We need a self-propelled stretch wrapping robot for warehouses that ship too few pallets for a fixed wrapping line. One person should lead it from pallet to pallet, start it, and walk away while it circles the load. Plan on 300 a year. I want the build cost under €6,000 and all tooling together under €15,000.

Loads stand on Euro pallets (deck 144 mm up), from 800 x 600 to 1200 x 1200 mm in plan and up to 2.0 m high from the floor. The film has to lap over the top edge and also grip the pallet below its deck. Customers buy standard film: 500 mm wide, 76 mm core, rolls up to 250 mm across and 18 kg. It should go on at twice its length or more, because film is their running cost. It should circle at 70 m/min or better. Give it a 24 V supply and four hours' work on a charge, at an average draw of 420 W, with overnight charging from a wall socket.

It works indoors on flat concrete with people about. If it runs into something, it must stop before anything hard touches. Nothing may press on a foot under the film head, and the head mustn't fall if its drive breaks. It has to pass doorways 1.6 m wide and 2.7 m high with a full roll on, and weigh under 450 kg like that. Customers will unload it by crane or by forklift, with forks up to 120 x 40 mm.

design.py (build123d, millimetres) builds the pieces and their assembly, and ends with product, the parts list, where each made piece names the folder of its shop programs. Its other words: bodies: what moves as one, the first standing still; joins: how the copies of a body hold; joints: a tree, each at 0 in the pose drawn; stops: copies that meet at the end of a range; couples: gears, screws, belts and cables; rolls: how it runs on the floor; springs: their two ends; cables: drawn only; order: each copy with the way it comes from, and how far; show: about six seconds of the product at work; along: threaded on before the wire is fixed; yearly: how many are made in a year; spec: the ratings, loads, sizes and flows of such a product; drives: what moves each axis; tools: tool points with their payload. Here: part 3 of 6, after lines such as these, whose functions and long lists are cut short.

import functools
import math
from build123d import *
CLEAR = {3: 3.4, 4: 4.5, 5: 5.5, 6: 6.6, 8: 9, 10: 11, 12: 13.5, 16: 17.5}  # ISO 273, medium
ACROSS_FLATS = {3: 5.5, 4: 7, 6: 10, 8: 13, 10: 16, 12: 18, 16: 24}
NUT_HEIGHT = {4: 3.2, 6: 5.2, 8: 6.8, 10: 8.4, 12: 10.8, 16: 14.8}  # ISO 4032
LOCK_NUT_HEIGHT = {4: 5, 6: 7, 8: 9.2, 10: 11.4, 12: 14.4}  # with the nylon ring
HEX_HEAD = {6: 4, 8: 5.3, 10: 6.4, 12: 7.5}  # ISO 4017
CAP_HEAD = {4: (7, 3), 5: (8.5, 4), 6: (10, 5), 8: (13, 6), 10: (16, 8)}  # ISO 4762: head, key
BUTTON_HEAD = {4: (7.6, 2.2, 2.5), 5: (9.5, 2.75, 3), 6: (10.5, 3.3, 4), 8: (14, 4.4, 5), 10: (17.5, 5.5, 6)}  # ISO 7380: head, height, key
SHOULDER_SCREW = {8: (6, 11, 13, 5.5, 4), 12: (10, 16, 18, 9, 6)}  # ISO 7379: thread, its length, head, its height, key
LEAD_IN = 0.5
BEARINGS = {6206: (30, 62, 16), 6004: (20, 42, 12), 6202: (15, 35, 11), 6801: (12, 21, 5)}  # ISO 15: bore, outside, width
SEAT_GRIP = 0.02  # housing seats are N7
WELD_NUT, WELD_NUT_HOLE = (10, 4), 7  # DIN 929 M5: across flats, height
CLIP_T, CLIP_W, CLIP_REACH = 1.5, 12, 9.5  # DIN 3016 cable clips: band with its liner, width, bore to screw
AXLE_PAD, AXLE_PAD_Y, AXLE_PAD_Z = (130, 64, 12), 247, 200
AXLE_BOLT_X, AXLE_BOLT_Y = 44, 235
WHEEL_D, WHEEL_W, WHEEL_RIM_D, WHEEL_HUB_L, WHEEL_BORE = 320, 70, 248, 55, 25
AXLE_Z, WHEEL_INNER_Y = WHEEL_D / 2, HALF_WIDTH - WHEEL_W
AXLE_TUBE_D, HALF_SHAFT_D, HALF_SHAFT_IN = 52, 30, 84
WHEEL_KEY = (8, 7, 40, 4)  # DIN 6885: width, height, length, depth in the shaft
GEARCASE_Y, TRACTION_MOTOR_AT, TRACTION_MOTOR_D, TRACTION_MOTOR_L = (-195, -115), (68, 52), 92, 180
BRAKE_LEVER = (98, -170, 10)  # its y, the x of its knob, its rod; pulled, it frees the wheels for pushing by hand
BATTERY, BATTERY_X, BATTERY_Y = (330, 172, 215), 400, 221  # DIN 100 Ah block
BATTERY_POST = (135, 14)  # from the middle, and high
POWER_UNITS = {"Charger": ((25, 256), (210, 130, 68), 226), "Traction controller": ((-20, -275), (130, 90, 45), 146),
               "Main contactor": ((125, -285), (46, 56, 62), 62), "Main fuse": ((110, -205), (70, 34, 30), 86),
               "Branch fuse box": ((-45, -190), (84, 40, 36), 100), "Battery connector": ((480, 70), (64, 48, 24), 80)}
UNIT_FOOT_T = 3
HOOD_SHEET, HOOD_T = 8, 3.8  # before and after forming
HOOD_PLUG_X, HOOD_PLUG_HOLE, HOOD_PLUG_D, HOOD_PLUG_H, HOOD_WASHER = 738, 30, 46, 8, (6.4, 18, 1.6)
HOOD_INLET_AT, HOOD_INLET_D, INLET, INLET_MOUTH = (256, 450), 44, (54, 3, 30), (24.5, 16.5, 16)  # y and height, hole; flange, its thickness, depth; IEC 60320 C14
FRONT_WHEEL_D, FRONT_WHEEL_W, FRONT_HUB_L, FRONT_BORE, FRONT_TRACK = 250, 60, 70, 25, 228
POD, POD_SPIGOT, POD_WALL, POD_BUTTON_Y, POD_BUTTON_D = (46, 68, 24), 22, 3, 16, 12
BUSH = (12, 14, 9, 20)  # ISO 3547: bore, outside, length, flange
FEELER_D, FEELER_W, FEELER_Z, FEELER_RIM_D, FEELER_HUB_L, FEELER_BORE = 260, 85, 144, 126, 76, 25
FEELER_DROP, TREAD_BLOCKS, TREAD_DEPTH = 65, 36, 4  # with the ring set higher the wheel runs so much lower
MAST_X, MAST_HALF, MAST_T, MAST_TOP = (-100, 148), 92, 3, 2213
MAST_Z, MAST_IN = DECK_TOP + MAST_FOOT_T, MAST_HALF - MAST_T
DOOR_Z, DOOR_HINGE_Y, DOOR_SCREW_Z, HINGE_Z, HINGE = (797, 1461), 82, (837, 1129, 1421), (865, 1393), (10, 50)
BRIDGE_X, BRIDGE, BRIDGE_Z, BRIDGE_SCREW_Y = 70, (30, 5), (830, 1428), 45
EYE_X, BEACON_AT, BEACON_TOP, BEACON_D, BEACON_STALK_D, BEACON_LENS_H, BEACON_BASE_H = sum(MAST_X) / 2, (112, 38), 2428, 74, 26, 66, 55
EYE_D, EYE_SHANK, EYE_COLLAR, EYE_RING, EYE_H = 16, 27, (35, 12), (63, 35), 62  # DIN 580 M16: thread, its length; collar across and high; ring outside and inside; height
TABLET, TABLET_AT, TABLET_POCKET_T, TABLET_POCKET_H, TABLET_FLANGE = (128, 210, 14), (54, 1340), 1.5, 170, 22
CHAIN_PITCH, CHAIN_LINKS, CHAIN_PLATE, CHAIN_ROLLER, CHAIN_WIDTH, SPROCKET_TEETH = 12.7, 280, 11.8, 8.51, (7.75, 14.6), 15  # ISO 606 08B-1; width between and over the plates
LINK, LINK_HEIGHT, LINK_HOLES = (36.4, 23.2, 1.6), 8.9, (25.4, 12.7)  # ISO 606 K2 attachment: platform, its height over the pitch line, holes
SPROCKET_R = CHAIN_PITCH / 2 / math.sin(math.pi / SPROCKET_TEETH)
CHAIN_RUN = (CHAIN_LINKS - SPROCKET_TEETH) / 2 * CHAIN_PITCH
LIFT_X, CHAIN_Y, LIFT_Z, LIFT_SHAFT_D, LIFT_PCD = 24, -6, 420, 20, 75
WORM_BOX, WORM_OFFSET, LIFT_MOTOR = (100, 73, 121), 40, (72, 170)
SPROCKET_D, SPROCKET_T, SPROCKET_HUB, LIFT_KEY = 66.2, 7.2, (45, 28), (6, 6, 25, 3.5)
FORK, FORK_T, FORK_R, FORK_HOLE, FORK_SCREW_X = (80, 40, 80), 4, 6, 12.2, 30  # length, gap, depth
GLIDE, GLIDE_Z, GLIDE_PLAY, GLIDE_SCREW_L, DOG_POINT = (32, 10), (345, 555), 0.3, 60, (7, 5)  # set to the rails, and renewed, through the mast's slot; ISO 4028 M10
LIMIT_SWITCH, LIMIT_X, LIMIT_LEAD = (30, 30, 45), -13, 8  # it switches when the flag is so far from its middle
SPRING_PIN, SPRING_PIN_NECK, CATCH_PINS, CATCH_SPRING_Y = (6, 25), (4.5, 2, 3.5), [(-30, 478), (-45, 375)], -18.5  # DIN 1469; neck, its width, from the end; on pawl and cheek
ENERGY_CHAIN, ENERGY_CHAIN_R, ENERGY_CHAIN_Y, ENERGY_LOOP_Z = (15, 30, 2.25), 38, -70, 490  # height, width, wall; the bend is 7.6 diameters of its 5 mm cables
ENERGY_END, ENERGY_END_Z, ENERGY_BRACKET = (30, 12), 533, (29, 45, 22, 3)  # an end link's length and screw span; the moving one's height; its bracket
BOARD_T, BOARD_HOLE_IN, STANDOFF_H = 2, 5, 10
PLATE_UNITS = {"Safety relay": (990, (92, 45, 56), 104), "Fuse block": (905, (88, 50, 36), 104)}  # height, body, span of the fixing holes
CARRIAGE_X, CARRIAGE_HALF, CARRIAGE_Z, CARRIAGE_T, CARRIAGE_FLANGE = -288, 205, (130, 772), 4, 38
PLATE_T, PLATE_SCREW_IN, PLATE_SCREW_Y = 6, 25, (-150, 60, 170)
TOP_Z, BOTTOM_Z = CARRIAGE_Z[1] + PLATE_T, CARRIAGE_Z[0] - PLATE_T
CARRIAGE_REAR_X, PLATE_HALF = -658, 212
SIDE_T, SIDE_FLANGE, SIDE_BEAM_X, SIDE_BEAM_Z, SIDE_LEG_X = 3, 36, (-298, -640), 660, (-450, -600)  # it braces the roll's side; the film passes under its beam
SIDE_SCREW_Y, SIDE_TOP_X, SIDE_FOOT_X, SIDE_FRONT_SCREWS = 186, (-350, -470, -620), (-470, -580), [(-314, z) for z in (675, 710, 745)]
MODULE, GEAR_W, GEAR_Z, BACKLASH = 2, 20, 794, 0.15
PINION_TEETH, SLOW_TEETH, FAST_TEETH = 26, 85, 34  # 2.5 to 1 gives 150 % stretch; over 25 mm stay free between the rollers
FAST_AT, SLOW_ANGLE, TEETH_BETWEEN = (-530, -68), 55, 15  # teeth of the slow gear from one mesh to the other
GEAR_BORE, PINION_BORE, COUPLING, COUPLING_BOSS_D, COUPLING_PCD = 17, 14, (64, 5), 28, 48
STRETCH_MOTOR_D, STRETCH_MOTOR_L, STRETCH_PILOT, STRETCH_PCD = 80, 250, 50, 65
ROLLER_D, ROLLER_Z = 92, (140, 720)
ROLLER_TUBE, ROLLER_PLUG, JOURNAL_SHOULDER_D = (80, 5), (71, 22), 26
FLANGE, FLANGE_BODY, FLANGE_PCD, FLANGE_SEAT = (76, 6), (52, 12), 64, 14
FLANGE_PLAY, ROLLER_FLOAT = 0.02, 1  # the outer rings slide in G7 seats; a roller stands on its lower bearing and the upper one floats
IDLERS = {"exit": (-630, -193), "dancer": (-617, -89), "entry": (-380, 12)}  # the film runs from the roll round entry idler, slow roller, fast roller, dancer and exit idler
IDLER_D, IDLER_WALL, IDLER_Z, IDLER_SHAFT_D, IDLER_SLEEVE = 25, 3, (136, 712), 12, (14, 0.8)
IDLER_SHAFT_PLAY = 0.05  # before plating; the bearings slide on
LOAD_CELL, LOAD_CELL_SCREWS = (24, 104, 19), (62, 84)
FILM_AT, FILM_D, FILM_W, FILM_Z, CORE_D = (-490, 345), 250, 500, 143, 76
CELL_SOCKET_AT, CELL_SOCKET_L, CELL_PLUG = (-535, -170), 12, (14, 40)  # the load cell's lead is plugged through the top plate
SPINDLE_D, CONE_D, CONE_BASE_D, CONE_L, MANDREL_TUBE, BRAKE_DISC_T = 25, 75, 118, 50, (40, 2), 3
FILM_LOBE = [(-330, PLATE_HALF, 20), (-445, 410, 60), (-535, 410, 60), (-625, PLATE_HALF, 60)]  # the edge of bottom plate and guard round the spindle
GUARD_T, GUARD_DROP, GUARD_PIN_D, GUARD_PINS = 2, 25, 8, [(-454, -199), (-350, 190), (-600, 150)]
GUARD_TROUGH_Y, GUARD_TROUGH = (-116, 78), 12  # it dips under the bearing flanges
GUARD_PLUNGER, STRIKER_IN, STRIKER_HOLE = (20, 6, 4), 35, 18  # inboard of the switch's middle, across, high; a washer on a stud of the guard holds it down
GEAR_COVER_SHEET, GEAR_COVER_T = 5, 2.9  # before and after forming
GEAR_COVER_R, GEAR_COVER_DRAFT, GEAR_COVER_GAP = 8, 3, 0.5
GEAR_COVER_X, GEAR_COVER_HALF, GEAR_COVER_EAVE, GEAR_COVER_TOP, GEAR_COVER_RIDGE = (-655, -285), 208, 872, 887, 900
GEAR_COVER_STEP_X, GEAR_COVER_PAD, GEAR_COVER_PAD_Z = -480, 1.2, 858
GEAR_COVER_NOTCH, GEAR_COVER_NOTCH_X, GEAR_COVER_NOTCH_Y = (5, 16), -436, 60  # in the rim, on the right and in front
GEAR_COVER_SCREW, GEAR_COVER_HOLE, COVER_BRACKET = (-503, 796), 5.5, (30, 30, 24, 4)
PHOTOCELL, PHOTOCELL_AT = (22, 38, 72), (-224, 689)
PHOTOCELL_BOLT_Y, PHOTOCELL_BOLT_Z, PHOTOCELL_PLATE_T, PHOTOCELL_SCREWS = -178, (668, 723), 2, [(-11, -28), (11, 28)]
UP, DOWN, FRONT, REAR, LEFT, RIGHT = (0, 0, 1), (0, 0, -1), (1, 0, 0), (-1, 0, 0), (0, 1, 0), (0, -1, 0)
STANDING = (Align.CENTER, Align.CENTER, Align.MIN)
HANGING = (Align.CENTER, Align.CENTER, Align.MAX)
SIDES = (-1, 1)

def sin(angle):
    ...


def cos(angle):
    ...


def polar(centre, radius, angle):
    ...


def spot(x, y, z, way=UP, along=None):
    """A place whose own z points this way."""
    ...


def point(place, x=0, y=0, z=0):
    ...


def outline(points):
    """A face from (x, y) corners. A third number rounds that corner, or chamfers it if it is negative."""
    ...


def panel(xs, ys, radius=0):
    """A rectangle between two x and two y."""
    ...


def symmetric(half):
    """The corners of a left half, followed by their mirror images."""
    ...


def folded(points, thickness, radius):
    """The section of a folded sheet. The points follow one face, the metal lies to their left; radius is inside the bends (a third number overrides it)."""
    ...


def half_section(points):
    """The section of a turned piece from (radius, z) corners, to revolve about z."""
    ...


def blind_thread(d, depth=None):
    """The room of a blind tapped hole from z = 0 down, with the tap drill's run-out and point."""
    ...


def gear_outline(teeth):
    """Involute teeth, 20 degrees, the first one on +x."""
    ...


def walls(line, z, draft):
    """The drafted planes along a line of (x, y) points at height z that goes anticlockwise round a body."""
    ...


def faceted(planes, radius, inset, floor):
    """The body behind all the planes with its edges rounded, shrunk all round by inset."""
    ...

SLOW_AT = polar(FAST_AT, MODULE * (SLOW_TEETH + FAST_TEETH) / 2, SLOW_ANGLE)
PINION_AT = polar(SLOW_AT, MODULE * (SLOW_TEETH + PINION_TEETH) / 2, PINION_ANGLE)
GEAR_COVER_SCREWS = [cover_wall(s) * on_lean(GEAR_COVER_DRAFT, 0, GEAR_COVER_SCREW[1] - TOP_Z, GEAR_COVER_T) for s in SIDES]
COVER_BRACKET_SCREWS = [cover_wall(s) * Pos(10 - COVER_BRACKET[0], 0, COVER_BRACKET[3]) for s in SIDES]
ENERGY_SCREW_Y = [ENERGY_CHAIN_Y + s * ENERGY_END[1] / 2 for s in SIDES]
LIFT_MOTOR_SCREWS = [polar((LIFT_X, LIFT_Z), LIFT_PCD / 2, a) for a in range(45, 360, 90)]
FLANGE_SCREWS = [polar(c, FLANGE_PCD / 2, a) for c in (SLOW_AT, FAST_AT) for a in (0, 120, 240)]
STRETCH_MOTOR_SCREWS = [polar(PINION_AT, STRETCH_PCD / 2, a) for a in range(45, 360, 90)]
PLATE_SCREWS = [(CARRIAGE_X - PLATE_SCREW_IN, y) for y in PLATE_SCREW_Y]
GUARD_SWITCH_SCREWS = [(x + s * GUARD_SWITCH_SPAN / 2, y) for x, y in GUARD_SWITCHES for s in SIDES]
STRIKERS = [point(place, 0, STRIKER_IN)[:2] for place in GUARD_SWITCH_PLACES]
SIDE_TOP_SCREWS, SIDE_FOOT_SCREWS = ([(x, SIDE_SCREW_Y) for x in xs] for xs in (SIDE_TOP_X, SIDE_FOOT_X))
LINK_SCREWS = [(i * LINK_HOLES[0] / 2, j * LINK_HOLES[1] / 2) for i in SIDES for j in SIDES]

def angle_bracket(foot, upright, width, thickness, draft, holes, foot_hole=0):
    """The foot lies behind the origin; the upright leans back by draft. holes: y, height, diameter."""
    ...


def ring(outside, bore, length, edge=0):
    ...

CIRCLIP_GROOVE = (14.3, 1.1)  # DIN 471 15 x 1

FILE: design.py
def make_carriage_side_plate():
    """A beam from the front plate's left flange and a leg behind the film's way; flanges fold in under the top plate and onto the bottom plate."""
    t, (low, high), outer = SIDE_T, CARRIAGE_Z, CARRIAGE_HALF + SIDE_T
    (front, rear), (leg_front, leg_rear), flange_front = SIDE_BEAM_X, SIDE_LEG_X, CARRIAGE_X - CARRIAGE_FLANGE - 4
    section = folded([(outer - SIDE_FLANGE, low), (outer, low), (outer, high), (outer - SIDE_FLANGE, high)], t, t)
    side = outline([(front, SIDE_BEAM_Z, 5), (front, high - 4 * t, 5), (flange_front, high - 4 * t, 2), (flange_front, high + 1), (rear, high + 1), (rear, SIDE_BEAM_Z), (leg_rear, SIDE_BEAM_Z - 100),
                    (leg_rear, low - 1), (leg_front, low - 1), (leg_front, SIDE_BEAM_Z, 12)])
    with BuildPart() as plate:
        extrude(Plane.YZ * section, -rear, dir=REAR)
        extrude(Plane.XZ * side, outer + 1, both=True, mode=Mode.INTERSECT)
        with Locations(*[(x, y, z) for screws, z in ((SIDE_FOOT_SCREWS, low), ([*SIDE_TOP_SCREWS, point(COVER_BRACKET_SCREWS[1])[:2]], high)) for x, y in screws], *[spot(x, outer, z, LEFT) for x, z in SIDE_FRONT_SCREWS]):
            Cylinder(CLEAR[6] / 2, 3 * t, mode=Mode.SUBTRACT)
    return plate.part


def carriage_plate(edge, holes):
    with BuildPart() as plate:
        with BuildSketch():
            add(outline(edge))
            for d, places in ((6, PLATE_SCREWS), (FLANGE_BODY[0] + 0.2, [SLOW_AT, FAST_AT]), (5, FLANGE_SCREWS), (CLEAR[6], [IDLERS["exit"], IDLERS["entry"]]), *holes):
                with Locations(*places):
                    Circle(d / 2, mode=Mode.SUBTRACT)
        extrude(amount=PLATE_T)
    return plate.part


def make_bottom_plate():
    edge = [(CARRIAGE_X, -PLATE_HALF, 4), (CARRIAGE_X, PLATE_HALF, 4), *FILM_LOBE, (CARRIAGE_REAR_X, 90, 60), (CARRIAGE_REAR_X, -105, 20),
            (-640, -163, 5), (-603, -163, 5), (-603, -177, 5), (-648, -177, 8), (-648, -PLATE_HALF, 8)]  # with the threading slot
    return carriage_plate(edge, [(CLEAR[6], [IDLERS["dancer"]]), (CLEAR[10], [FILM_AT]), (GUARD_PIN_D + 0.6, GUARD_PINS), (4, GUARD_SWITCH_SCREWS), (STRIKER_HOLE, STRIKERS), (6, SIDE_FOOT_SCREWS)])


def make_top_plate():
    edge = [(CARRIAGE_X + 4, -PLATE_HALF + 2, 8), (CARRIAGE_X + 4, PLATE_HALF - 2, 8), (CARRIAGE_REAR_X, PLATE_HALF - 2, 8), (CARRIAGE_REAR_X, -PLATE_HALF + 2, 8)]
    x, y = IDLERS["dancer"]
    return carriage_plate(edge, [(22, [(x, y)]), (6, [(x, y + v) for v in LOAD_CELL_SCREWS] + SIDE_TOP_SCREWS), (STRETCH_PILOT + 0.2, [PINION_AT]), (CLEAR[6], STRETCH_MOTOR_SCREWS),
                                 (5, [point(p)[:2] for p in COVER_BRACKET_SCREWS]), (12, [CELL_SOCKET_AT])])


def make_guard_plate():
    """It covers the carriage's underside, but for the exit idler's ear and the threading slot."""
    (right, left), dip, front, rear, tongue = GUARD_TROUGH_Y, GUARD_TROUGH, CARRIAGE_X - 4, CARRIAGE_REAR_X + 8, GUARD_PINS[0][0] - 40
    section = folded([(-2 * PLATE_HALF, 0), (right - dip, 0), (right, -dip), (left, -dip), (left + dip, 0), (3 * PLATE_HALF, 0)], GUARD_T, GUARD_T)
    with BuildPart() as guard:
        with BuildSketch(Plane.XY.offset(-dip)):
            add(outline([(front, -PLATE_HALF, 10), (front, PLATE_HALF, 10), *FILM_LOBE, (rear, 120, 40), (rear, -150, 10), (-595, -150, 5), (-580, -175, 10), (tongue, -175, 10), (tongue, -PLATE_HALF, 4)]))
            for d, places in ((6.4, GUARD_PINS), (CLEAR[8], STRIKERS), (24, [FILM_AT]), (12, SIDE_FOOT_SCREWS)):  # the large ones clear screws
                with Locations(*places):
                    Circle(d / 2, mode=Mode.SUBTRACT)
        extrude(amount=dip + GUARD_T)
        extrude(Plane.YZ * section, -CARRIAGE_REAR_X, dir=REAR, mode=Mode.INTERSECT)
    return guard.part


def make_bearing_flange():
    """z = 0 is the face that seats on the plate; the body points to -z."""
    seat, (body, length), floor = (BEARINGS[6004][1] + FLANGE_PLAY) / 2, FLANGE_BODY, FLANGE_SEAT - FLANGE_BODY[1]
    with BuildPart() as flange:
        revolve(half_section([(17.5, FLANGE[1], -LEAD_IN), (FLANGE[0] / 2, FLANGE[1], -LEAD_IN), (FLANGE[0] / 2, 0, -LEAD_IN), (body / 2, 0), (body / 2, -length, -LEAD_IN),
                              (seat, -length, -LEAD_IN), (seat, floor), (17.5, floor)]), Axis.Z)
        with PolarLocations(FLANGE_PCD / 2, 3):
            Cylinder(CLEAR[5] / 2, 3 * FLANGE[1], mode=Mode.SUBTRACT)
    return flange.part


ROLLER_L = ROLLER_Z[1] - ROLLER_Z[0]
ROLLER_BEARING_Z = (CARRIAGE_Z[0] - PLATE_T + FLANGE_BODY[1] - FLANGE_SEAT, TOP_Z - FLANGE_BODY[1] + FLANGE_SEAT - BEARINGS[6004][2] - ROLLER_FLOAT)


def seated_tube(outside, wall, length, seat, depth):
    """A tube with a seat bored in each end."""
    with BuildPart() as tube:
        revolve(half_section(symmetric([(outside / 2, length / 2), (seat / 2, length / 2, -0.3), (seat / 2, length / 2 - depth), (outside / 2 - wall, length / 2 - depth)])), Axis.Z)
    return tube.part


def make_roller_tube():
    return seated_tube(*ROLLER_TUBE, ROLLER_L, *ROLLER_PLUG)


def make_roller_facing():
    return ring(ROLLER_D, ROLLER_TUBE[0], ROLLER_L)


JOURNAL_D = BEARINGS[6004][0] + 0.01  # k5


def journal_section(steps):
    """The plug lies below z = 0, in the tube; steps are (diameter, end) going out from it."""
    plug, points = ROLLER_PLUG[0] / 2 + 0.045, []
    for (d, end), start in zip(steps, [0] + [s[1] for s in steps]):
        points += [(d / 2, start, 0 if start else 2), (d / 2, end, -LEAD_IN)]
    return half_section([(0, -ROLLER_PLUG[1]), (plug, -ROLLER_PLUG[1], -1), (plug, 0, -LEAD_IN), *points, (0, steps[-1][1])])

def make_lower_journal():
    with BuildPart() as journal:
        revolve(journal_section([(JOURNAL_SHOULDER_D, ROLLER_Z[0] - ROLLER_BEARING_Z[0] - BEARINGS[6004][2]), (JOURNAL_D, ROLLER_Z[0] - ROLLER_BEARING_Z[0] + 1)]), Axis.Z)
    return journal.part


GEAR_SEAT = GEAR_Z - ROLLER_Z[1]
GEAR_KEY, HUB_KEY = (5, 5, 16, 3), (5, 5, 20, 3)  # DIN 6885: width, height, length, depth in the shaft
HUB_L = GEAR_W + COUPLING[1]


def upper_journal(length):
    with BuildPart() as journal:
        revolve(journal_section([(JOURNAL_SHOULDER_D, ROLLER_BEARING_Z[1] - ROLLER_Z[1]), (JOURNAL_D, GEAR_SEAT), (GEAR_BORE - 0.03, length)]), Axis.Z)
        with Locations((0, 0, length)):
            add(blind_thread(6), mode=Mode.SUBTRACT)
    return journal.part


def keyway(key, shaft_d, z):
    """The room of a key's seat on the +x side of a shaft along z."""
    with BuildPart() as seat:
        with BuildSketch(Plane(spot(shaft_d / 2 - key[3], 0, z, FRONT, UP))):
            SlotOverall(key[2], key[0])
        extrude(amount=key[1])
    return seat.part


FAST_JOURNAL_L, SLOW_JOURNAL_L = GEAR_SEAT + GEAR_W - 0.5, GEAR_SEAT + HUB_L - 0.5


def make_fast_journal():
    with BuildPart() as journal:
        add(upper_journal(FAST_JOURNAL_L))
        add(keyway(GEAR_KEY, GEAR_BORE, GEAR_SEAT + GEAR_W / 2), mode=Mode.SUBTRACT)
    return journal.part


def make_slow_journal():
    with BuildPart() as journal:
        add(upper_journal(SLOW_JOURNAL_L))
        add(keyway(HUB_KEY, GEAR_BORE, GEAR_SEAT + HUB_L / 2), mode=Mode.SUBTRACT)
    return journal.part


def gear_blank(teeth, bore):
    tip = MODULE * (teeth + 2) / 2
    with BuildPart() as blank:
        revolve(half_section([(bore / 2, 0, -LEAD_IN), (tip, 0), (tip, GEAR_W), (bore / 2, GEAR_W, -LEAD_IN)]), Axis.Z)
    return blank.part


def gear(teeth, bore, keyed):
    with BuildPart() as wheel:
        extrude(gear_outline(teeth), GEAR_W)
        revolve(half_section([(0, 0), (bore / 2 + LEAD_IN, 0), (bore / 2, LEAD_IN), (bore / 2, GEAR_W - LEAD_IN), (bore / 2 + LEAD_IN, GEAR_W), (0, GEAR_W)]), Axis.Z, mode=Mode.SUBTRACT)
        if keyed:
            extrude(panel((0, hub_keyway(bore)), (-GEAR_KEY[0] / 2, GEAR_KEY[0] / 2)), GEAR_W, mode=Mode.SUBTRACT)
        else:
            with PolarLocations(COUPLING_PCD / 2, 5):
                Cylinder(2.5, 3 * GEAR_W, mode=Mode.SUBTRACT)
    return wheel.part


def hub_keyway(bore):
    return bore / 2 + 2.3  # DIN 6885


def make_slow_gear():
    return gear(SLOW_TEETH, COUPLING_BOSS_D, keyed=False)


def make_fast_gear():
    return gear(FAST_TEETH, GEAR_BORE, keyed=True)


def make_pinion():
    return gear(PINION_TEETH, PINION_BORE, keyed=True)


def make_coupling_hub():
    """Its boss centres the slow gear and stands on the journal's shoulder, so the end screw clamps steel only."""
    bore, boss = GEAR_BORE / 2, COUPLING_BOSS_D / 2 - 0.025
    with BuildPart() as hub:
        revolve(half_section([(bore, 0, -0.3), (boss, 0, -LEAD_IN), (boss, GEAR_W), (COUPLING[0] / 2, GEAR_W, -LEAD_IN), (COUPLING[0] / 2, HUB_L, -LEAD_IN), (bore, HUB_L, -LEAD_IN)]), Axis.Z)
        extrude(panel((0, hub_keyway(GEAR_BORE)), (-HUB_KEY[0] / 2, HUB_KEY[0] / 2)), HUB_L, mode=Mode.SUBTRACT)
        with PolarLocations(COUPLING_PCD / 2, 5):
            Cylinder(CLEAR[5] / 2, 3 * HUB_L, mode=Mode.SUBTRACT)
    return hub.part


def make_idler_tube():
    _, outside, wide = BEARINGS[6801]
    return seated_tube(IDLER_D, IDLER_WALL, IDLER_Z[1] - IDLER_Z[0], outside - SEAT_GRIP / 2, wide)  # a thin ring takes half the grip


def tapped_rod(d, length, thread):
    with BuildPart() as rod:
        revolve(half_section([(0, 0), (d / 2, 0, -LEAD_IN), (d / 2, length, -LEAD_IN), (0, length)]), Axis.Z)
        with Locations(spot(0, 0, length), spot(0, 0, 0, DOWN)):
            add(blind_thread(thread), mode=Mode.SUBTRACT)
    return rod.part


def make_idler_shaft():
    return tapped_rod(IDLER_SHAFT_D - IDLER_SHAFT_PLAY, CARRIAGE_Z[1] - CARRIAGE_Z[0], 6)


def idler_sleeve(length):
    return ring(IDLER_SLEEVE[0], IDLER_SLEEVE[0] - 2 * IDLER_SLEEVE[1], length)


def make_lower_idler_sleeve():
    return idler_sleeve(IDLER_Z[0] - CARRIAGE_Z[0])


def make_idler_spacer():
    return idler_sleeve(IDLER_Z[1] - IDLER_Z[0] - 2 * BEARINGS[6801][2])


def make_upper_idler_sleeve():
    return idler_sleeve(CARRIAGE_Z[1] - IDLER_Z[1] - 1)


SPINDLE_TOP = FILM_Z + FILM_W + 1
CONE_Z, MANDREL_SOCKET, MANDREL_SEAT_D = CARRIAGE_Z[0] + BRAKE_DISC_T, 25, 39


def make_film_spindle():
    return tapped_rod(SPINDLE_D, SPINDLE_TOP - CARRIAGE_Z[0], 10)


def make_brake_disc():
    return ring(CONE_BASE_D - 8, SPINDLE_D + 1, BRAKE_DISC_T)


def make_lower_cone():
    shelf, bore, socket = FILM_Z - CONE_Z, SPINDLE_D / 2 + 0.15, MANDREL_SEAT_D / 2 - 0.045
    top = shelf + CONE_L
    with BuildPart() as cone:
        revolve(half_section([(bore, 0, -1), (CONE_BASE_D / 2, 0, -1), (CONE_BASE_D / 2, shelf, -1), (CONE_D / 2, shelf), (CONE_D / 2, top - 20), (CONE_D / 2 - 8, top),
                              (socket, top, -1), (socket, top - MANDREL_SOCKET), (bore, top - MANDREL_SOCKET)]), Axis.Z)
    return cone.part


def make_upper_cone():
    bore, socket = SPINDLE_D / 2 + 0.15, MANDREL_SEAT_D / 2 - 0.045
    with BuildPart() as cone:
        revolve(half_section([(socket, 0, -1), (CONE_D / 2, 0, -2), (CONE_D / 2, CONE_L - 25), (CONE_D / 2 - 12, CONE_L), (bore, CONE_L, -1), (bore, MANDREL_SOCKET), (socket, MANDREL_SOCKET)]), Axis.Z)
    return cone.part


MANDREL_L = FILM_W - 2 * CONE_L + 2 * MANDREL_SOCKET


def make_mandrel_tube():
    r, seat, end = MANDREL_TUBE[0] / 2, MANDREL_SEAT_D / 2, MANDREL_SOCKET + 1
    with BuildPart() as tube:
        revolve(half_section([(r - MANDREL_TUBE[1], 0), (seat, 0, -LEAD_IN), (seat, end), (r, end), (r, MANDREL_L - end), (seat, MANDREL_L - end), (seat, MANDREL_L, -LEAD_IN),
                              (r - MANDREL_TUBE[1], MANDREL_L)]), Axis.Z)
    return tube.part


@functools.cache
def gear_cover_body(inset, skirt=0):
    """The gear cover as a solid on z = 0: a low tray, a bevelled crown, a ridge along the back, and two raised corner panels."""
    (rear, front), half, pad, draft = GEAR_COVER_X, GEAR_COVER_HALF, GEAR_COVER_PAD, GEAR_COVER_DRAFT
    eave, top, ridge, pad_top = (z - TOP_Z for z in (GEAR_COVER_EAVE, GEAR_COVER_TOP, GEAR_COVER_RIDGE, GEAR_COVER_PAD_Z))
    box = lambda x0, x1, y0, y1, z, lean: walls([(x0, y0), (x1, y0), (x1, y1), (x0, y1), (x0, y0)], z, lean)
    lid = lambda z: [Plane.XY.offset(z)]
    blocks = [(box(rear, front, -half, half, 0, draft) + lid(eave), -20),
              (box(GEAR_COVER_STEP_X, front - 7, 7 - half, half - 7, eave, 50) + box(rear + 20, front - 5, 5 - half, half - 5, 0, draft) + lid(top), -23),
              (box(rear + 30, front - 40, 50 - half, half - 30, eave, 50) + box(rear + 12, front - 20, 20 - half, half - 20, 0, draft) + lid(top - 3), -26),
              (box(rear + 8, rear + 70, -90, half - 8, eave, 25) + box(rear + 6, rear + 90, -110, half - 7, 0, draft) + lid(ridge), -29),
              (box(front - 92, front + pad, -half - pad, 104 - half, 0, draft) + lid(pad_top), -32),
              (box(rear - pad, rear + 108, -half - pad, 104 - half, 0, draft) + lid(pad_top), -35)]
    first, *rest = [faceted(planes, GEAR_COVER_R, inset, floor) for planes, floor in blocks]
    return first.fuse(*rest).split(Plane.XY.offset(-skirt), Keep.TOP)


def make_gear_cover():
    with BuildPart() as cover:
        add(gear_cover_body(0, -GEAR_COVER_GAP))
        add(gear_cover_body(GEAR_COVER_T, 10), mode=Mode.SUBTRACT)
        with Locations(*[Pos(0, 0, -TOP_Z) * place for place in GEAR_COVER_SCREWS]):
            Cylinder(GEAR_COVER_HOLE / 2, 4 * GEAR_COVER_T, mode=Mode.SUBTRACT)
        with BuildSketch(spot(GEAR_COVER_NOTCH_X, -GEAR_COVER_HALF, 0, RIGHT), *[spot(GEAR_COVER_X[1], s * GEAR_COVER_NOTCH_Y, 0, FRONT) for s in SIDES]):
            SlotOverall(2 * GEAR_COVER_NOTCH[1], GEAR_COVER_NOTCH[0], rotation=90)
        extrude(amount=-2 * GEAR_COVER_T, mode=Mode.SUBTRACT)
    return cover.part


def make_cover_bracket():
    return angle_bracket(*COVER_BRACKET, GEAR_COVER_DRAFT, [(0, GEAR_COVER_SCREW[1] - TOP_Z, 4)], foot_hole=CLEAR[5])


def make_photocell_bracket():
    """Its origin lies behind the photocell's middle; slots let it be aimed."""
    bolts = [(PHOTOCELL_BOLT_Y - PHOTOCELL_AT[0], z - PHOTOCELL_AT[1]) for z in PHOTOCELL_BOLT_Z]
    with BuildPart() as bracket:
        with BuildSketch():
            add(panel((-PHOTOCELL[1] / 2, bolts[0][0] + 14), (-PHOTOCELL[2] / 2, bolts[1][1] + 11), 6))
            add(panel((PHOTOCELL[1] / 2 + 8, 100), (bolts[0][1] + 11, bolts[1][1] - 11), 5), mode=Mode.SUBTRACT)
            with Locations(*bolts):
                SlotOverall(14, CLEAR[6], mode=Mode.SUBTRACT)
            with Locations(*PHOTOCELL_SCREWS):
                Circle(CLEAR[4] / 2, mode=Mode.SUBTRACT)
        extrude(amount=PHOTOCELL_PLATE_T)
    return bracket.part


# ================================================================ standard parts

def turned(points):
    with BuildPart() as part:
        revolve(half_section(points), Axis.Z)
    return part.part


def shank(d, length):
    return [(0, -length), (d / 2, -length, -min(0.6, d / 8)), (d / 2, 0)]


def hexagon(flats, low, high):
    with BuildPart() as prism:
        with BuildSketch(Plane.XY.offset(low)):
            RegularPolygon(flats / 2, 6, major_radius=False)
        extrude(amount=high - low)
    return prism.part


def socket_screw(section, key, top):
    with BuildPart() as screw:
        revolve(half_section(section), Axis.Z)
        add(hexagon(key, top * 0.45, top + 1), mode=Mode.SUBTRACT)
    return screw.part


def make_cap_screw(d, length):
    head, key = CAP_HEAD[d]
    return socket_screw([*shank(d, length), (head / 2, 0), (head / 2, d, -d / 10), (0, d)], key, d)


def make_button_screw(d, length):
    head, high, key = BUTTON_HEAD[d]
    return socket_screw([*shank(d, length), (head / 2, 0), (head / 2, high * 0.15), (head * 0.36, high, high), (0, high)], key, high)


def make_pan_screw(d, length, head, high):
    with BuildPart() as screw:
        revolve(half_section([*shank(d, length), (head / 2, 0), (head / 2, high, high / 2), (0, high)]), Axis.Z)
        with Locations(*[Pos(0, 0, high) * Rot(0, 0, a) for a in (0, 90)]):
            Box(head / 2, 0.7, high, mode=Mode.SUBTRACT)
    return screw.part


def make_hex_bolt(d, length):
    with BuildPart() as bolt:
        revolve(half_section([*shank(d, length), (0, 0)]), Axis.Z)
        add(hexagon(ACROSS_FLATS[d], 0, HEX_HEAD[d]))
    return bolt.part


def make_set_screw(d, length):
    with BuildPart() as screw:
        revolve(half_section([*shank(d, length), (0, 0)]), Axis.Z)
        add(hexagon(d / 2, -d / 2, 1), mode=Mode.SUBTRACT)
    return screw.part


def make_dog_point_screw(d, length):
    point_r, body = DOG_POINT[0] / 2, length - DOG_POINT[1]
    with BuildPart() as screw:
        revolve(half_section([(0, -length), (point_r, -length, -0.3), (point_r, -body), (d / 2, -body, -0.6), (d / 2, 0, -0.6), (0, 0)]), Axis.Z)
        add(hexagon(d / 2, -d / 2, 1), mode=Mode.SUBTRACT)
    return screw.part


def make_shoulder_screw(d, length):
    thread, threaded, head, high, key = SHOULDER_SCREW[d]
    return socket_screw([*shank(thread, length + threaded)[:2], (thread / 2, -length), (d / 2, -length), (d / 2, 0), (head / 2, 0), (head / 2, high, -0.6), (0, high)], key, high)


def make_spring_pin():
    """z = 0 is the middle of its neck; the grooved end points to -z."""
    (d, length), (neck, wide, end), r = SPRING_PIN, SPRING_PIN_NECK, SPRING_PIN[0] / 2 + 0.03
    return turned([(0, end - length), (r, end - length, -0.5), (r, -wide / 2), (neck / 2, -wide / 2), (neck / 2, wide / 2), (d / 2, wide / 2), (d / 2, end, -0.5), (0, end)])


def make_threaded_rod(d, length):
    return turned([*shank(d, length), (0, 0)])


def make_nut(d, nylon=False):
    flats, high = ACROSS_FLATS[d], NUT_HEIGHT[d]
    with BuildPart() as nut:
        add(hexagon(flats, 0, high))
        if nylon:
            revolve(half_section([(0, high), (flats * 0.47, high), (flats * 0.47, LOCK_NUT_HEIGHT[d], -1), (0, LOCK_NUT_HEIGHT[d])]), Axis.Z)
        Cylinder(d / 2, 4 * high, mode=Mode.SUBTRACT)
    return nut.part


def make_dome_nut():
    with BuildPart() as nut:
        add(hexagon(ACROSS_FLATS[10], 0, 8))
        revolve(half_section([(0, 8), (7.6, 8), (7.6, 20, 7.3), (0, 20)]), Axis.Z)
        Cylinder(5, 12, align=STANDING, mode=Mode.SUBTRACT)
    return nut.part


def make_washer(bore, outside, thickness):
    return ring(outside, bore, thickness)


def make_standoff():
    with BuildPart() as post:
        add(hexagon(ACROSS_FLATS[3], 0, STANDOFF_H))
        Cylinder(1.5, 6, align=HANGING)
        with Locations((0, 0, STANDOFF_H)):
            Cylinder(1.5, 7, align=HANGING, mode=Mode.SUBTRACT)
    return post.part


def make_key(key):
    with BuildPart() as bar:
        with BuildSketch():
            SlotOverall(key[2], key[0])
        extrude(amount=key[1])
    return bar.part


def make_circlip():
    with BuildPart() as clip:
        with BuildSketch():
            with Locations((-0.5, 0)):
                Circle(8.9)
            with Locations((9, 0)):
                RectangleRounded(4.4, 9, 1.5)
            Circle(CIRCLIP_GROOVE[0] / 2, mode=Mode.SUBTRACT)
            with Locations((9, 0)):
                Rectangle(6, 1.5, mode=Mode.SUBTRACT)
        extrude(amount=1)
    return clip.part


def race(size):
    bore, outside, _ = BEARINGS[size]
    return round(bore + 0.32 * (outside - bore), 1)


def make_inner_ring(size):
    return ring(race(size), BEARINGS[size][0], BEARINGS[size][2])


def make_outer_ring(size):
    return ring(BEARINGS[size][1], race(size) + 0.5, BEARINGS[size][2], 0.3)


def make_bush():
    bore, outside, length, flange = BUSH
    return turned([(bore / 2, 1 - length), (outside / 2 + 0.02, 1 - length, -0.3), (outside / 2 + 0.02, 0), (flange / 2, 0), (flange / 2, 1), (bore / 2, 1)])


def make_lifting_eye():
    """DIN 580. It is bolted through the cap with its ring fore and aft, the way the hanging machine leans; its nut gets thread lock."""
    (collar, high), (outside, inside) = EYE_COLLAR, EYE_RING
    with BuildPart() as eye:
        revolve(half_section([*shank(EYE_D, EYE_SHANK), (collar / 2, 0), (collar / 2, high, -high / 2), (0, high)]), Axis.Z)
        with Locations(spot(0, 0, EYE_H - outside / 2, LEFT)):
            Torus((outside + inside) / 4, (outside - inside) / 4)
    return eye.part


def make_spring_eye_bolt():
    """DIN 444 M8; the eye lies at the origin."""
    with BuildPart() as bolt:
        revolve(half_section([*shank(8, 80), (0, 0)]), Axis.Z)
        with Locations(spot(0, 0, 0, LEFT)):
            Cylinder(9, 9)
            Cylinder(4, 9, mode=Mode.SUBTRACT)
    return bolt.part


def make_buffer(size, *stud):
    return turned([*shank(*stud), (size[0] / 2, 0), (size[0] / 2, size[1], 2), (0, size[1])])


def make_hood_plug():
    r, under = HOOD_PLUG_HOLE / 2, -HOOD_T - 0.2
    with BuildPart() as plug:
        revolve(half_section([(0, HOOD_PLUG_H), (HOOD_PLUG_D / 2, HOOD_PLUG_H, 2), (HOOD_PLUG_D / 2, 0), (r, 0), (r, under), (r + 0.7, under), (r - 1, under - 4), (r - 2.5, under - 4), (r - 2.5, 0), (0, 0)]), Axis.Z)
        with PolarLocations(HOOD_PLUG_D / 2 + 2, 12):
            Cylinder(3.5, 3 * HOOD_PLUG_H, mode=Mode.SUBTRACT)  # finger grips
    return plug.part


def make_cable_bush(hole, wall, head=1.5):
    r, under = hole / 2, -wall - 0.2
    return turned([(r - 2.5, head, 1), (r + 2, head, 1), (r + 2, 0), (r - 0.1, 0), (r - 0.1, under), (r + 0.5, under), (r - 1, under - 3), (r - 2.5, under - 3)])


def make_cable_clip(bore, screw):
    """Its tab lies on z = 0, with the screw at the origin; the cable runs along y."""
    reach, r = bore / 2 + CLIP_REACH, bore / 2 + CLIP_T
    with BuildPart() as clip:
        with BuildSketch(Plane.XZ):
            add(panel((-reach, CLIP_W / 2), (0, CLIP_T)))
            with Locations((-reach, r)):
                Circle(r)
                Circle(bore / 2 - 0.01, mode=Mode.SUBTRACT)
        extrude(amount=CLIP_W / 2, both=True)
        Cylinder(CLEAR[screw] / 2, 3 * CLIP_T, mode=Mode.SUBTRACT)
    return clip.part


def make_weld_nut():
    with BuildPart() as nut:
        add(hexagon(WELD_NUT[0], 0, WELD_NUT[1]))
        Cylinder(WELD_NUT_HOLE / 2 - 0.1, 0.7, align=HANGING)
        Cylinder(2.5, 3 * WELD_NUT[1], mode=Mode.SUBTRACT)
    return nut.part


def make_hinge_pin_half():
    r, half = HINGE[0] / 2, HINGE[1] / 2
    return turned([(0, -half), (r, -half, 3.5), (r, 0), (3, 0), (3, 18, -0.8), (0, 18)])


def make_hinge_socket_half():
    r, half = HINGE[0] / 2, HINGE[1] / 2
    return turned([(3.1, 0), (r, 0), (r, half, 3.5), (0, half), (0, 19), (3.1, 19)])


# ================================================================ bought drives and wheels

AXLE_LUG = (120, 40, 12)


def make_transaxle():
    """Its origin is the middle of the axle: tube, two mounting lugs, gear case, motor, brake with its release lever, and encoder."""
    (x, z), top = TRACTION_MOTOR_AT, AXLE_PAD_Z - AXLE_Z
    with BuildPart() as axle:
        Cylinder(AXLE_TUBE_D / 2, 2 * WHEEL_INNER_Y - 2, rotation=(90, 0, 0))
        with Locations(*[(0, s * AXLE_BOLT_Y, top) for s in SIDES]):
            Box(*AXLE_LUG, align=HANGING)
            Box(AXLE_TUBE_D - 4, AXLE_LUG[1], top, align=HANGING)
        with BuildSketch(Plane.XZ.offset(-GEARCASE_Y[1])):
            Circle(75)
            SlotCenterPoint((x / 2, z / 2), (x, z), TRACTION_MOTOR_D + 12)
        extrude(amount=GEARCASE_Y[1] - GEARCASE_Y[0])
        with Locations(spot(x, GEARCASE_Y[1], z, LEFT)):
            Cylinder(TRACTION_MOTOR_D / 2, TRACTION_MOTOR_L, align=STANDING)
            Cylinder(TRACTION_MOTOR_D / 2 - 6, TRACTION_MOTOR_L + 42, align=STANDING)
            Cylinder(22, TRACTION_MOTOR_L + 62, align=STANDING)
        with Locations(spot(BRAKE_LEVER[1], BRAKE_LEVER[0], z, FRONT)):
            Cylinder(BRAKE_LEVER[2] / 2, x - BRAKE_LEVER[1], align=STANDING)
            Cylinder(BRAKE_LEVER[2] + 2, 30, align=STANDING)
        with Locations(*[spot(0, s * WHEEL_INNER_Y, 0, (0, s, 0)) for s in SIDES]):
            Cylinder(HALF_SHAFT_D / 2 + 0.05, HALF_SHAFT_IN + 0.1, align=HANGING, mode=Mode.SUBTRACT)
        with Locations(*[(i * AXLE_BOLT_X, j * AXLE_BOLT_Y, top) for i in SIDES for j in SIDES]):
            Cylinder(CLEAR[10] / 2, AXLE_LUG[2], align=HANGING, mode=Mode.SUBTRACT)
    return axle.part


def keyed_shaft(shoulder_d, inside, seat, d, end, key, key_z, thread=0):
    with BuildPart() as shaft:
        revolve(half_section([(0, -inside), (shoulder_d / 2, -inside), (shoulder_d / 2, seat), (d / 2 - 0.01, seat), (d / 2 - 0.01, end, -LEAD_IN), (0, end)]), Axis.Z)
        add(keyway(key, d, key_z), mode=Mode.SUBTRACT)
        if thread:
            with Locations((0, 0, end)):
                add(blind_thread(thread), mode=Mode.SUBTRACT)
    return shaft.part


def key_seat(key, d, z):
    return spot(d / 2 - key[3], 0, z, FRONT, UP)


def make_half_shaft():
    return keyed_shaft(HALF_SHAFT_D, HALF_SHAFT_IN, 0, WHEEL_BORE, WHEEL_HUB_L - 0.5, WHEEL_KEY, WHEEL_HUB_L / 2, 10)


def make_rear_tyre():
    r, rim = WHEEL_D / 2, WHEEL_RIM_D / 2
    return turned([(rim, 0), (r, 0, 8), (r, WHEEL_W, 8), (rim, WHEEL_W, 3)])


def make_rear_wheel_centre():
    rim, bore, web = WHEEL_RIM_D / 2, WHEEL_BORE / 2, WHEEL_HUB_L - 8
    with BuildPart() as centre:
        revolve(half_section([(bore, 0, -LEAD_IN), (28, 0), (30, web - 6, 5), (rim - 9, web - 6, 5), (rim - 6, 2), (rim, 2), (rim, WHEEL_W - 3), (rim - 8, WHEEL_W - 3, 2),
                              (rim - 24, web, 6), (44, web, 6), (30, WHEEL_HUB_L, 3), (bore, WHEEL_HUB_L)]), Axis.Z)
        extrude(panel((0, bore + 3.3), (-WHEEL_KEY[0] / 2, WHEEL_KEY[0] / 2)), WHEEL_HUB_L, mode=Mode.SUBTRACT)
    return centre.part


FRONT_RIM_D, WHEEL_SLEEVE_D = 224, 34


def make_front_wheel_tread():
    side = (FRONT_HUB_L - FRONT_WHEEL_W) / 2
    return turned([(FRONT_RIM_D / 2, side), (FRONT_WHEEL_D / 2, side, 3), (FRONT_WHEEL_D / 2, side + FRONT_WHEEL_W, 3), (FRONT_RIM_D / 2, side + FRONT_WHEEL_W)])


def make_front_wheel_centre():
    rim, hub, half = FRONT_RIM_D / 2, FRONT_HUB_L / 2, FRONT_WHEEL_W / 2
    section = symmetric([(WHEEL_SLEEVE_D / 2 + 0.05, hub - 0.5), (34, hub - 0.5, 2), (37, 5, 6), (rim - 9, 5, 6), (rim - 7, half), (rim, half)])
    return turned([(r, z + hub, *more) for r, z, *more in section])


def make_front_wheel_bearings():
    return ring(WHEEL_SLEEVE_D, FRONT_BORE, FRONT_HUB_L)


FEELER_BEAD, FEELER_SHOULDER_R, TREAD_ROW = 31, 36, 11


def make_feeler_tyre():
    """Nine staggered rows of diamond blocks stand on the crown and the shoulders."""
    r, half, rim = FEELER_D / 2 - TREAD_DEPTH, FEELER_W / 2, FEELER_RIM_D / 2 - 6
    crown, blocks = half - FEELER_SHOULDER_R, []
    carcass = turned(symmetric([(rim, FEELER_BEAD), (rim + 7, FEELER_BEAD), (rim + 18, half, 22), (r, half, FEELER_SHOULDER_R)]))
    for row in range(-4, 5):
        lean = math.copysign(math.degrees(max(abs(row) * TREAD_ROW - crown, 0) / FEELER_SHOULDER_R), row)
        x, z = polar((r - FEELER_SHOULDER_R, math.copysign(crown, row) if row else 0), FEELER_SHOULDER_R - 3, lean)
        long, high = math.pi * x / TREAD_BLOCKS - 1.4, TREAD_ROW - 2
        with BuildPart() as block:
            extrude(Rot(0, 0, 90) * spot(x, 0, z, (cos(lean), 0, sin(lean)), LEFT) * outline([(-long, 0), (0, -high), (long, 0), (0, high)]), 3 + TREAD_DEPTH - abs(row) / 2)
            add(carcass, mode=Mode.SUBTRACT)
        blocks += [Rot(0, 0, 360 * (k + row / 2) / TREAD_BLOCKS) * block.solid() for k in range(TREAD_BLOCKS)]
    return Part(Compound([carcass.solid(), *blocks]).wrapped)


def make_feeler_hub():
    lip, rim, half = FEELER_RIM_D / 2, FEELER_RIM_D / 2 - 6, FEELER_HUB_L / 2 - 0.5
    with BuildPart() as hub:
        revolve(half_section(symmetric([(WHEEL_SLEEVE_D / 2 + 0.05, half), (23, half, 1), (24, 20), (rim - 10, 20), (rim - 7, half + 1, 2), (lip, half + 1, 2), (lip, FEELER_BEAD), (rim, FEELER_BEAD)])), Axis.Z)
        with PolarLocations((rim + 14) / 2, 8):
            Box(rim - 30, 3, 2 * FEELER_BEAD)
    return hub.part


def make_feeler_bearings():
    return turned(symmetric([(FEELER_BORE / 2, FEELER_HUB_L / 2), (WHEEL_SLEEVE_D / 2, FEELER_HUB_L / 2)]))


LIFT_WALL = MAST_IN - CHAIN_Y  # from the middle of the chain
WORM_FACE = LIFT_WALL - WORM_BOX[1]
LIFT_KEY_Z = SPROCKET_HUB[1] / 2 - SPROCKET_T / 2


def make_lift_motor():
    """z is the output shaft, z = 0 the middle of the chain; the motor lies along x."""
    (long, wide, high), (d, length) = WORM_BOX, LIFT_MOTOR
    with BuildPart() as motor:
        extrude(Pos(0, 0, -LIFT_WALL) * panel((-long / 2, long / 2), (-long / 2, high - long / 2), 12), wide)
        with Locations(spot(long / 2, WORM_OFFSET, -WORM_FACE - wide / 2, FRONT)):
            Cylinder(d / 2 - 8, length + 45, align=STANDING)  # neck, brake and encoder
        with Locations(spot(long / 2 + 8, WORM_OFFSET, -WORM_FACE - wide / 2, FRONT)):
            Cylinder(d / 2, length, align=STANDING)
        with Locations((0, 0, -WORM_FACE)):
            Cylinder(12.55, 30.1, align=HANGING, mode=Mode.SUBTRACT)
        with Locations(*[spot(x - LIFT_X, z - LIFT_Z, -LIFT_WALL, DOWN) for x, z in LIFT_MOTOR_SCREWS]):
            Cylinder(3, 14, align=HANGING, mode=Mode.SUBTRACT)
    return motor.part


def make_lift_shaft():
    return keyed_shaft(25, WORM_FACE + 30, -SPROCKET_T / 2, LIFT_SHAFT_D, SPROCKET_HUB[1] - 2, LIFT_KEY, LIFT_KEY_Z)


def sprocket_plate(first_gap):
    with BuildPart() as plate:
        with BuildSketch():
            Circle(SPROCKET_D / 2)
            with PolarLocations(SPROCKET_R, SPROCKET_TEETH, first_gap):
                Circle(CHAIN_ROLLER / 2 + 0.05, mode=Mode.SUBTRACT)
                Polygon((-2, -3.6), (6, -7.6), (6, 7.6), (-2, 3.6), align=None, mode=Mode.SUBTRACT)
        extrude(amount=SPROCKET_T / 2, both=True)
    return plate.part


SPROCKET_SET_SCREW = spot(0, LIFT_SHAFT_D / 2 + 10, SPROCKET_HUB[1] - 12, LEFT)


def make_drive_sprocket():
    with BuildPart() as sprocket:
        add(sprocket_plate(180))
        with Locations((0, 0, -SPROCKET_T / 2)):
            Cylinder(SPROCKET_HUB[0] / 2, SPROCKET_HUB[1], align=STANDING)
        Cylinder(LIFT_SHAFT_D / 2, 3 * SPROCKET_HUB[1], mode=Mode.SUBTRACT)
        extrude(panel((0, LIFT_SHAFT_D / 2 + 2.8), (-LIFT_KEY[0] / 2, LIFT_KEY[0] / 2)), SPROCKET_HUB[1], both=True, mode=Mode.SUBTRACT)
        with Locations(SPROCKET_SET_SCREW):
            Cylinder(3, 24, mode=Mode.SUBTRACT)
    return sprocket.part


def make_idler_sprocket():
    with BuildPart() as sprocket:
        add(sprocket_plate(0))
        Cylinder(20, 14)
        Cylinder(10.05, 14, mode=Mode.SUBTRACT)
    return sprocket.part


def make_idler_sprocket_bearing():
    return turned(symmetric([(6.05, FORK[1] / 2), (10, FORK[1] / 2)]))


def make_chain():
    """It lies round the origin and the point CHAIN_RUN up y; its side plates are drawn as two bands"""
    run, turn, pins = CHAIN_RUN / CHAIN_PITCH, 360 / SPROCKET_TEETH, []
    for link in range(CHAIN_LINKS // 2):
        x, y = (-SPROCKET_R, link * CHAIN_PITCH) if link < run else polar((0, CHAIN_RUN), SPROCKET_R, 180 - (link - run) * turn)
        pins += [(x, y), (-x, CHAIN_RUN - y)]
    with BuildPart() as plates:
        with BuildSketch(*[Plane.XY.offset(z) for z in (CHAIN_WIDTH[0] / 2, -CHAIN_WIDTH[1] / 2)]):
            with Locations((0, CHAIN_RUN / 2)):
                SlotCenterToCenter(CHAIN_RUN, 2 * SPROCKET_R + CHAIN_PLATE, rotation=90)
                SlotCenterToCenter(CHAIN_RUN, 2 * SPROCKET_R - CHAIN_PLATE, rotation=90, mode=Mode.SUBTRACT)
        extrude(amount=(CHAIN_WIDTH[1] - CHAIN_WIDTH[0]) / 2)
    roller = Solid.make_cylinder(CHAIN_ROLLER / 2, CHAIN_WIDTH[0])
    return Part(Compound([*plates.solids(), *[Pos(x, y, -CHAIN_WIDTH[0] / 2) * roller for x, y in pins]]).wrapped)


def make_attachment_link():
    """z = 0 is its platform; the chain runs along y. One of the chain's own links, drawn as a saddle beside its plates and without pins"""
    (wide, long, t), inside = LINK, CHAIN_WIDTH[1] / 2 + 0.05
    with BuildPart() as link:
        Box(wide, long, t, align=STANDING)
        with GridLocations(2 * inside + t, 0, 2, 1):
            Box(t, long, LINK_HEIGHT + CHAIN_PLATE / 2, align=STANDING)
        with Locations(*LINK_SCREWS):
            Cylinder(2.15, 3 * t, mode=Mode.SUBTRACT)
    return link.part


def energy_chain_half(end_z):
    """From the bottom of the loop up to an end link, which is open toward the loop's middle. The links are drawn as one tube, in two halves that part as the lift rises"""
    (high, wide, wall), r, screws = ENERGY_CHAIN, ENERGY_CHAIN_R, end_z - ENERGY_LOOP_Z
    with BuildPart() as half:
        with BuildSketch():
            with Locations((r, 0)):
                Rectangle(high, wide)
                Rectangle(high - 2 * wall, wide - 2 * wall, mode=Mode.SUBTRACT)
        section = half.pending_faces[0]
        extrude(amount=screws + ENERGY_END[0] / 2)
        revolve(section, Axis.Y, 90)
        with Locations((r - high / 2, 0, screws)):
            Box(high, wide - 2 * wall, ENERGY_END[0], mode=Mode.SUBTRACT)
        with Locations(*[spot(r, y - ENERGY_CHAIN_Y, screws, FRONT) for y in ENERGY_SCREW_Y]):
            Cylinder(CLEAR[4] / 2, 2 * high, mode=Mode.SUBTRACT)
    return half.part


def make_energy_chain():
    return energy_chain_half(BRIDGE_Z[1])


def make_energy_chain_moving_end():
    return energy_chain_half(ENERGY_END_Z)


STRETCH_SEAT = GEAR_Z - CARRIAGE_Z[1]
STRETCH_SHAFT_END = STRETCH_SEAT + GEAR_W - 0.5

def make_stretch_motor():
    """z = 0 is its flange: planetary stage, motor and encoder hang below."""
    r, long = STRETCH_MOTOR_D / 2, STRETCH_MOTOR_L
    with BuildPart() as motor:
        revolve(half_section([(9.05, 3), (STRETCH_PILOT / 2, 3, -LEAD_IN), (STRETCH_PILOT / 2, 0), (r, 0, -1), (r, -75), (r - 3, -75), (r - 3, 25 - long, 4), (24, 25 - long), (24, -long, 3),
                              (0, -long), (0, -20.1), (9.05, -20.1)]), Axis.Z)
        with PolarLocations(STRETCH_PCD / 2, 4, 45):
            Cylinder(3, 14, align=HANGING, mode=Mode.SUBTRACT)
    return motor.part


def make_stretch_motor_shaft():
    return keyed_shaft(18, 20, STRETCH_SEAT, PINION_BORE, STRETCH_SHAFT_END, GEAR_KEY, STRETCH_SEAT + GEAR_W / 2, 5)


def make_film_roll():
    return ring(FILM_D, CORE_D, FILM_W)


# ================================================================ bought electrics

def case(size, radius, pockets=()):
    """A housing on z = 0. pockets: (place, diameter, depth) of its fixing holes."""
    with BuildPart() as body:
        with BuildSketch():
            RectangleRounded(*size[:2], radius)
        extrude(amount=size[2])
        for place, d, depth in pockets:
            with Locations(place):
                Cylinder(d / 2, depth, align=STANDING, mode=Mode.SUBTRACT)
    return body.part


def make_battery():
    with BuildPart() as battery:
        add(case(BATTERY, 6))
        fillet(battery.edges().group_by(Axis.Z)[0], 2)
        with Locations(*[(s * BATTERY_POST[0], 0, BATTERY[2]) for s in SIDES]):
            Cylinder(10, BATTERY_POST[1], align=STANDING)
    return battery.part


def footed_unit(size, span, screw, fins=0):
    with BuildPart() as unit:
        add(case(size, 4))
        add(case((span + 14, min(size[1] - 8, 40), UNIT_FOOT_T), 3))
        with GridLocations(span, 0, 2, 1):
            Cylinder(CLEAR[screw] / 2, 3 * UNIT_FOOT_T, mode=Mode.SUBTRACT)
        if fins:
            with Locations((0, 0, size[2])):
                with GridLocations(0, size[1] / (fins + 1), 1, fins):
                    Box(size[0], size[1] / (fins + 1) - 3, 24, mode=Mode.SUBTRACT)
    return unit.part


def make_power_unit(name, fins=0):
    return footed_unit(*POWER_UNITS[name][1:], 5, fins)


def make_plate_unit(name):
    return footed_unit(*PLATE_UNITS[name][1:], 4)


def make_mains_inlet():
    """It snaps into the hood's tail, whose face is z = 0."""
    (flange, t, deep), (wide, high, mouth), r, under = INLET, INLET_MOUTH, HOOD_INLET_D / 2, -HOOD_T - 0.2
    with BuildPart() as inlet:
        revolve(half_section([(0, -deep), (r - 4, -deep), (r - 4, under - 6), (r + 0.5, under), (r - 0.1, under), (r - 0.1, 0), (flange / 2, 0), (flange / 2, t, 1.5), (0, t)]), Axis.Z)
        extrude(Pos(0, 0, t) * outline([(-wide / 2, -high / 2, 1), (wide / 2, -high / 2, 1), (wide / 2, high / 2, -5), (-wide / 2, high / 2, -5)]), -mouth, mode=Mode.SUBTRACT)
        with Locations(*[(x, y, t - mouth) for x, y in ((-7, -2), (0, 2), (7, -2))]):
            Box(2, 4, mouth - 3, align=STANDING)
    return inlet.part


def make_limit_switch():
    return case(LIMIT_SWITCH, 2, [((0, s * 9, 0), 4, 10) for s in SIDES])


RADIO = (50, 80, 18)


def make_radio_module():
    return case(RADIO, 4)


def make_tablet():
    with BuildPart() as tablet:
        add(case(TABLET, 10))
        fillet(tablet.edges().filter_by(Plane.XY), 2)
    return tablet.part


SWITCH_DEPTH, SWITCH_BEZEL = 47, (29.5, 11)


def make_switch_body():
    """A 22 mm panel switch with its contact block; the panel's face is z = 0."""
    with BuildPart() as body:
        revolve(half_section([(0, -16), (11, -16), (11, 0), (SWITCH_BEZEL[0] / 2, 0), (SWITCH_BEZEL[0] / 2, SWITCH_BEZEL[1], -1), (0, SWITCH_BEZEL[1])]), Axis.Z)
        with Locations((0, 0, -16)):
            Box(15, 15, SWITCH_DEPTH - 16, align=HANGING)
    return body.part


def make_switch_nut():
    return ring(29, 22, 6)


def make_stop_mushroom():
    return turned([(0, 0), (10, 0), (10, 9), (20, 9), (20, 28, 9), (0, 28)])


def make_switch_key():
    with BuildPart() as key:
        Cylinder(9.5, 3, align=STANDING)
        extrude(Plane.XZ * outline([(-4, 0), (4, 0), (4, 10), (11, 12, 3), (11, 31, 8), (-11, 31, 8), (-11, 12, 3), (-4, 10)]), 1, both=True)
    return key.part


def make_release_knob():
    with BuildPart() as knob:
        Cylinder(12, 4, align=STANDING)
        extrude(Plane.YZ * outline([(-12, 0), (12, 0), (12, 18, 4), (-12, 18, 4)]), 3.5, both=True)
    return knob.part


def make_start_cap():
    return turned([(0, 0), (11, 0), (11, 2, 1), (0, 2)])


def make_pod_button():
    r, under = POD_BUTTON_D / 2, -POD_WALL - 0.1
    return turned([(0, -16), (r - 1, -16), (r - 1, under - 5), (r + 0.4, under), (r - 0.1, under), (r - 0.1, 0), (9, 0), (9, 2, -0.5), (7, 2), (7, 5, 2), (0, 5)])


BEACON_LENS_Z = BEACON_TOP - MAST_TOP - BEACON_LENS_H


def make_beacon_base():
    r, stalk, low = BEACON_D / 2, BEACON_STALK_D / 2, BEACON_LENS_Z - BEACON_BASE_H
    return turned([*shank(20, 12), (stalk + 3, 0), (stalk + 3, 14, -2), (stalk, 14), (stalk, low, 3), (r - 2, low, 5), (r, BEACON_LENS_Z), (0, BEACON_LENS_Z)])
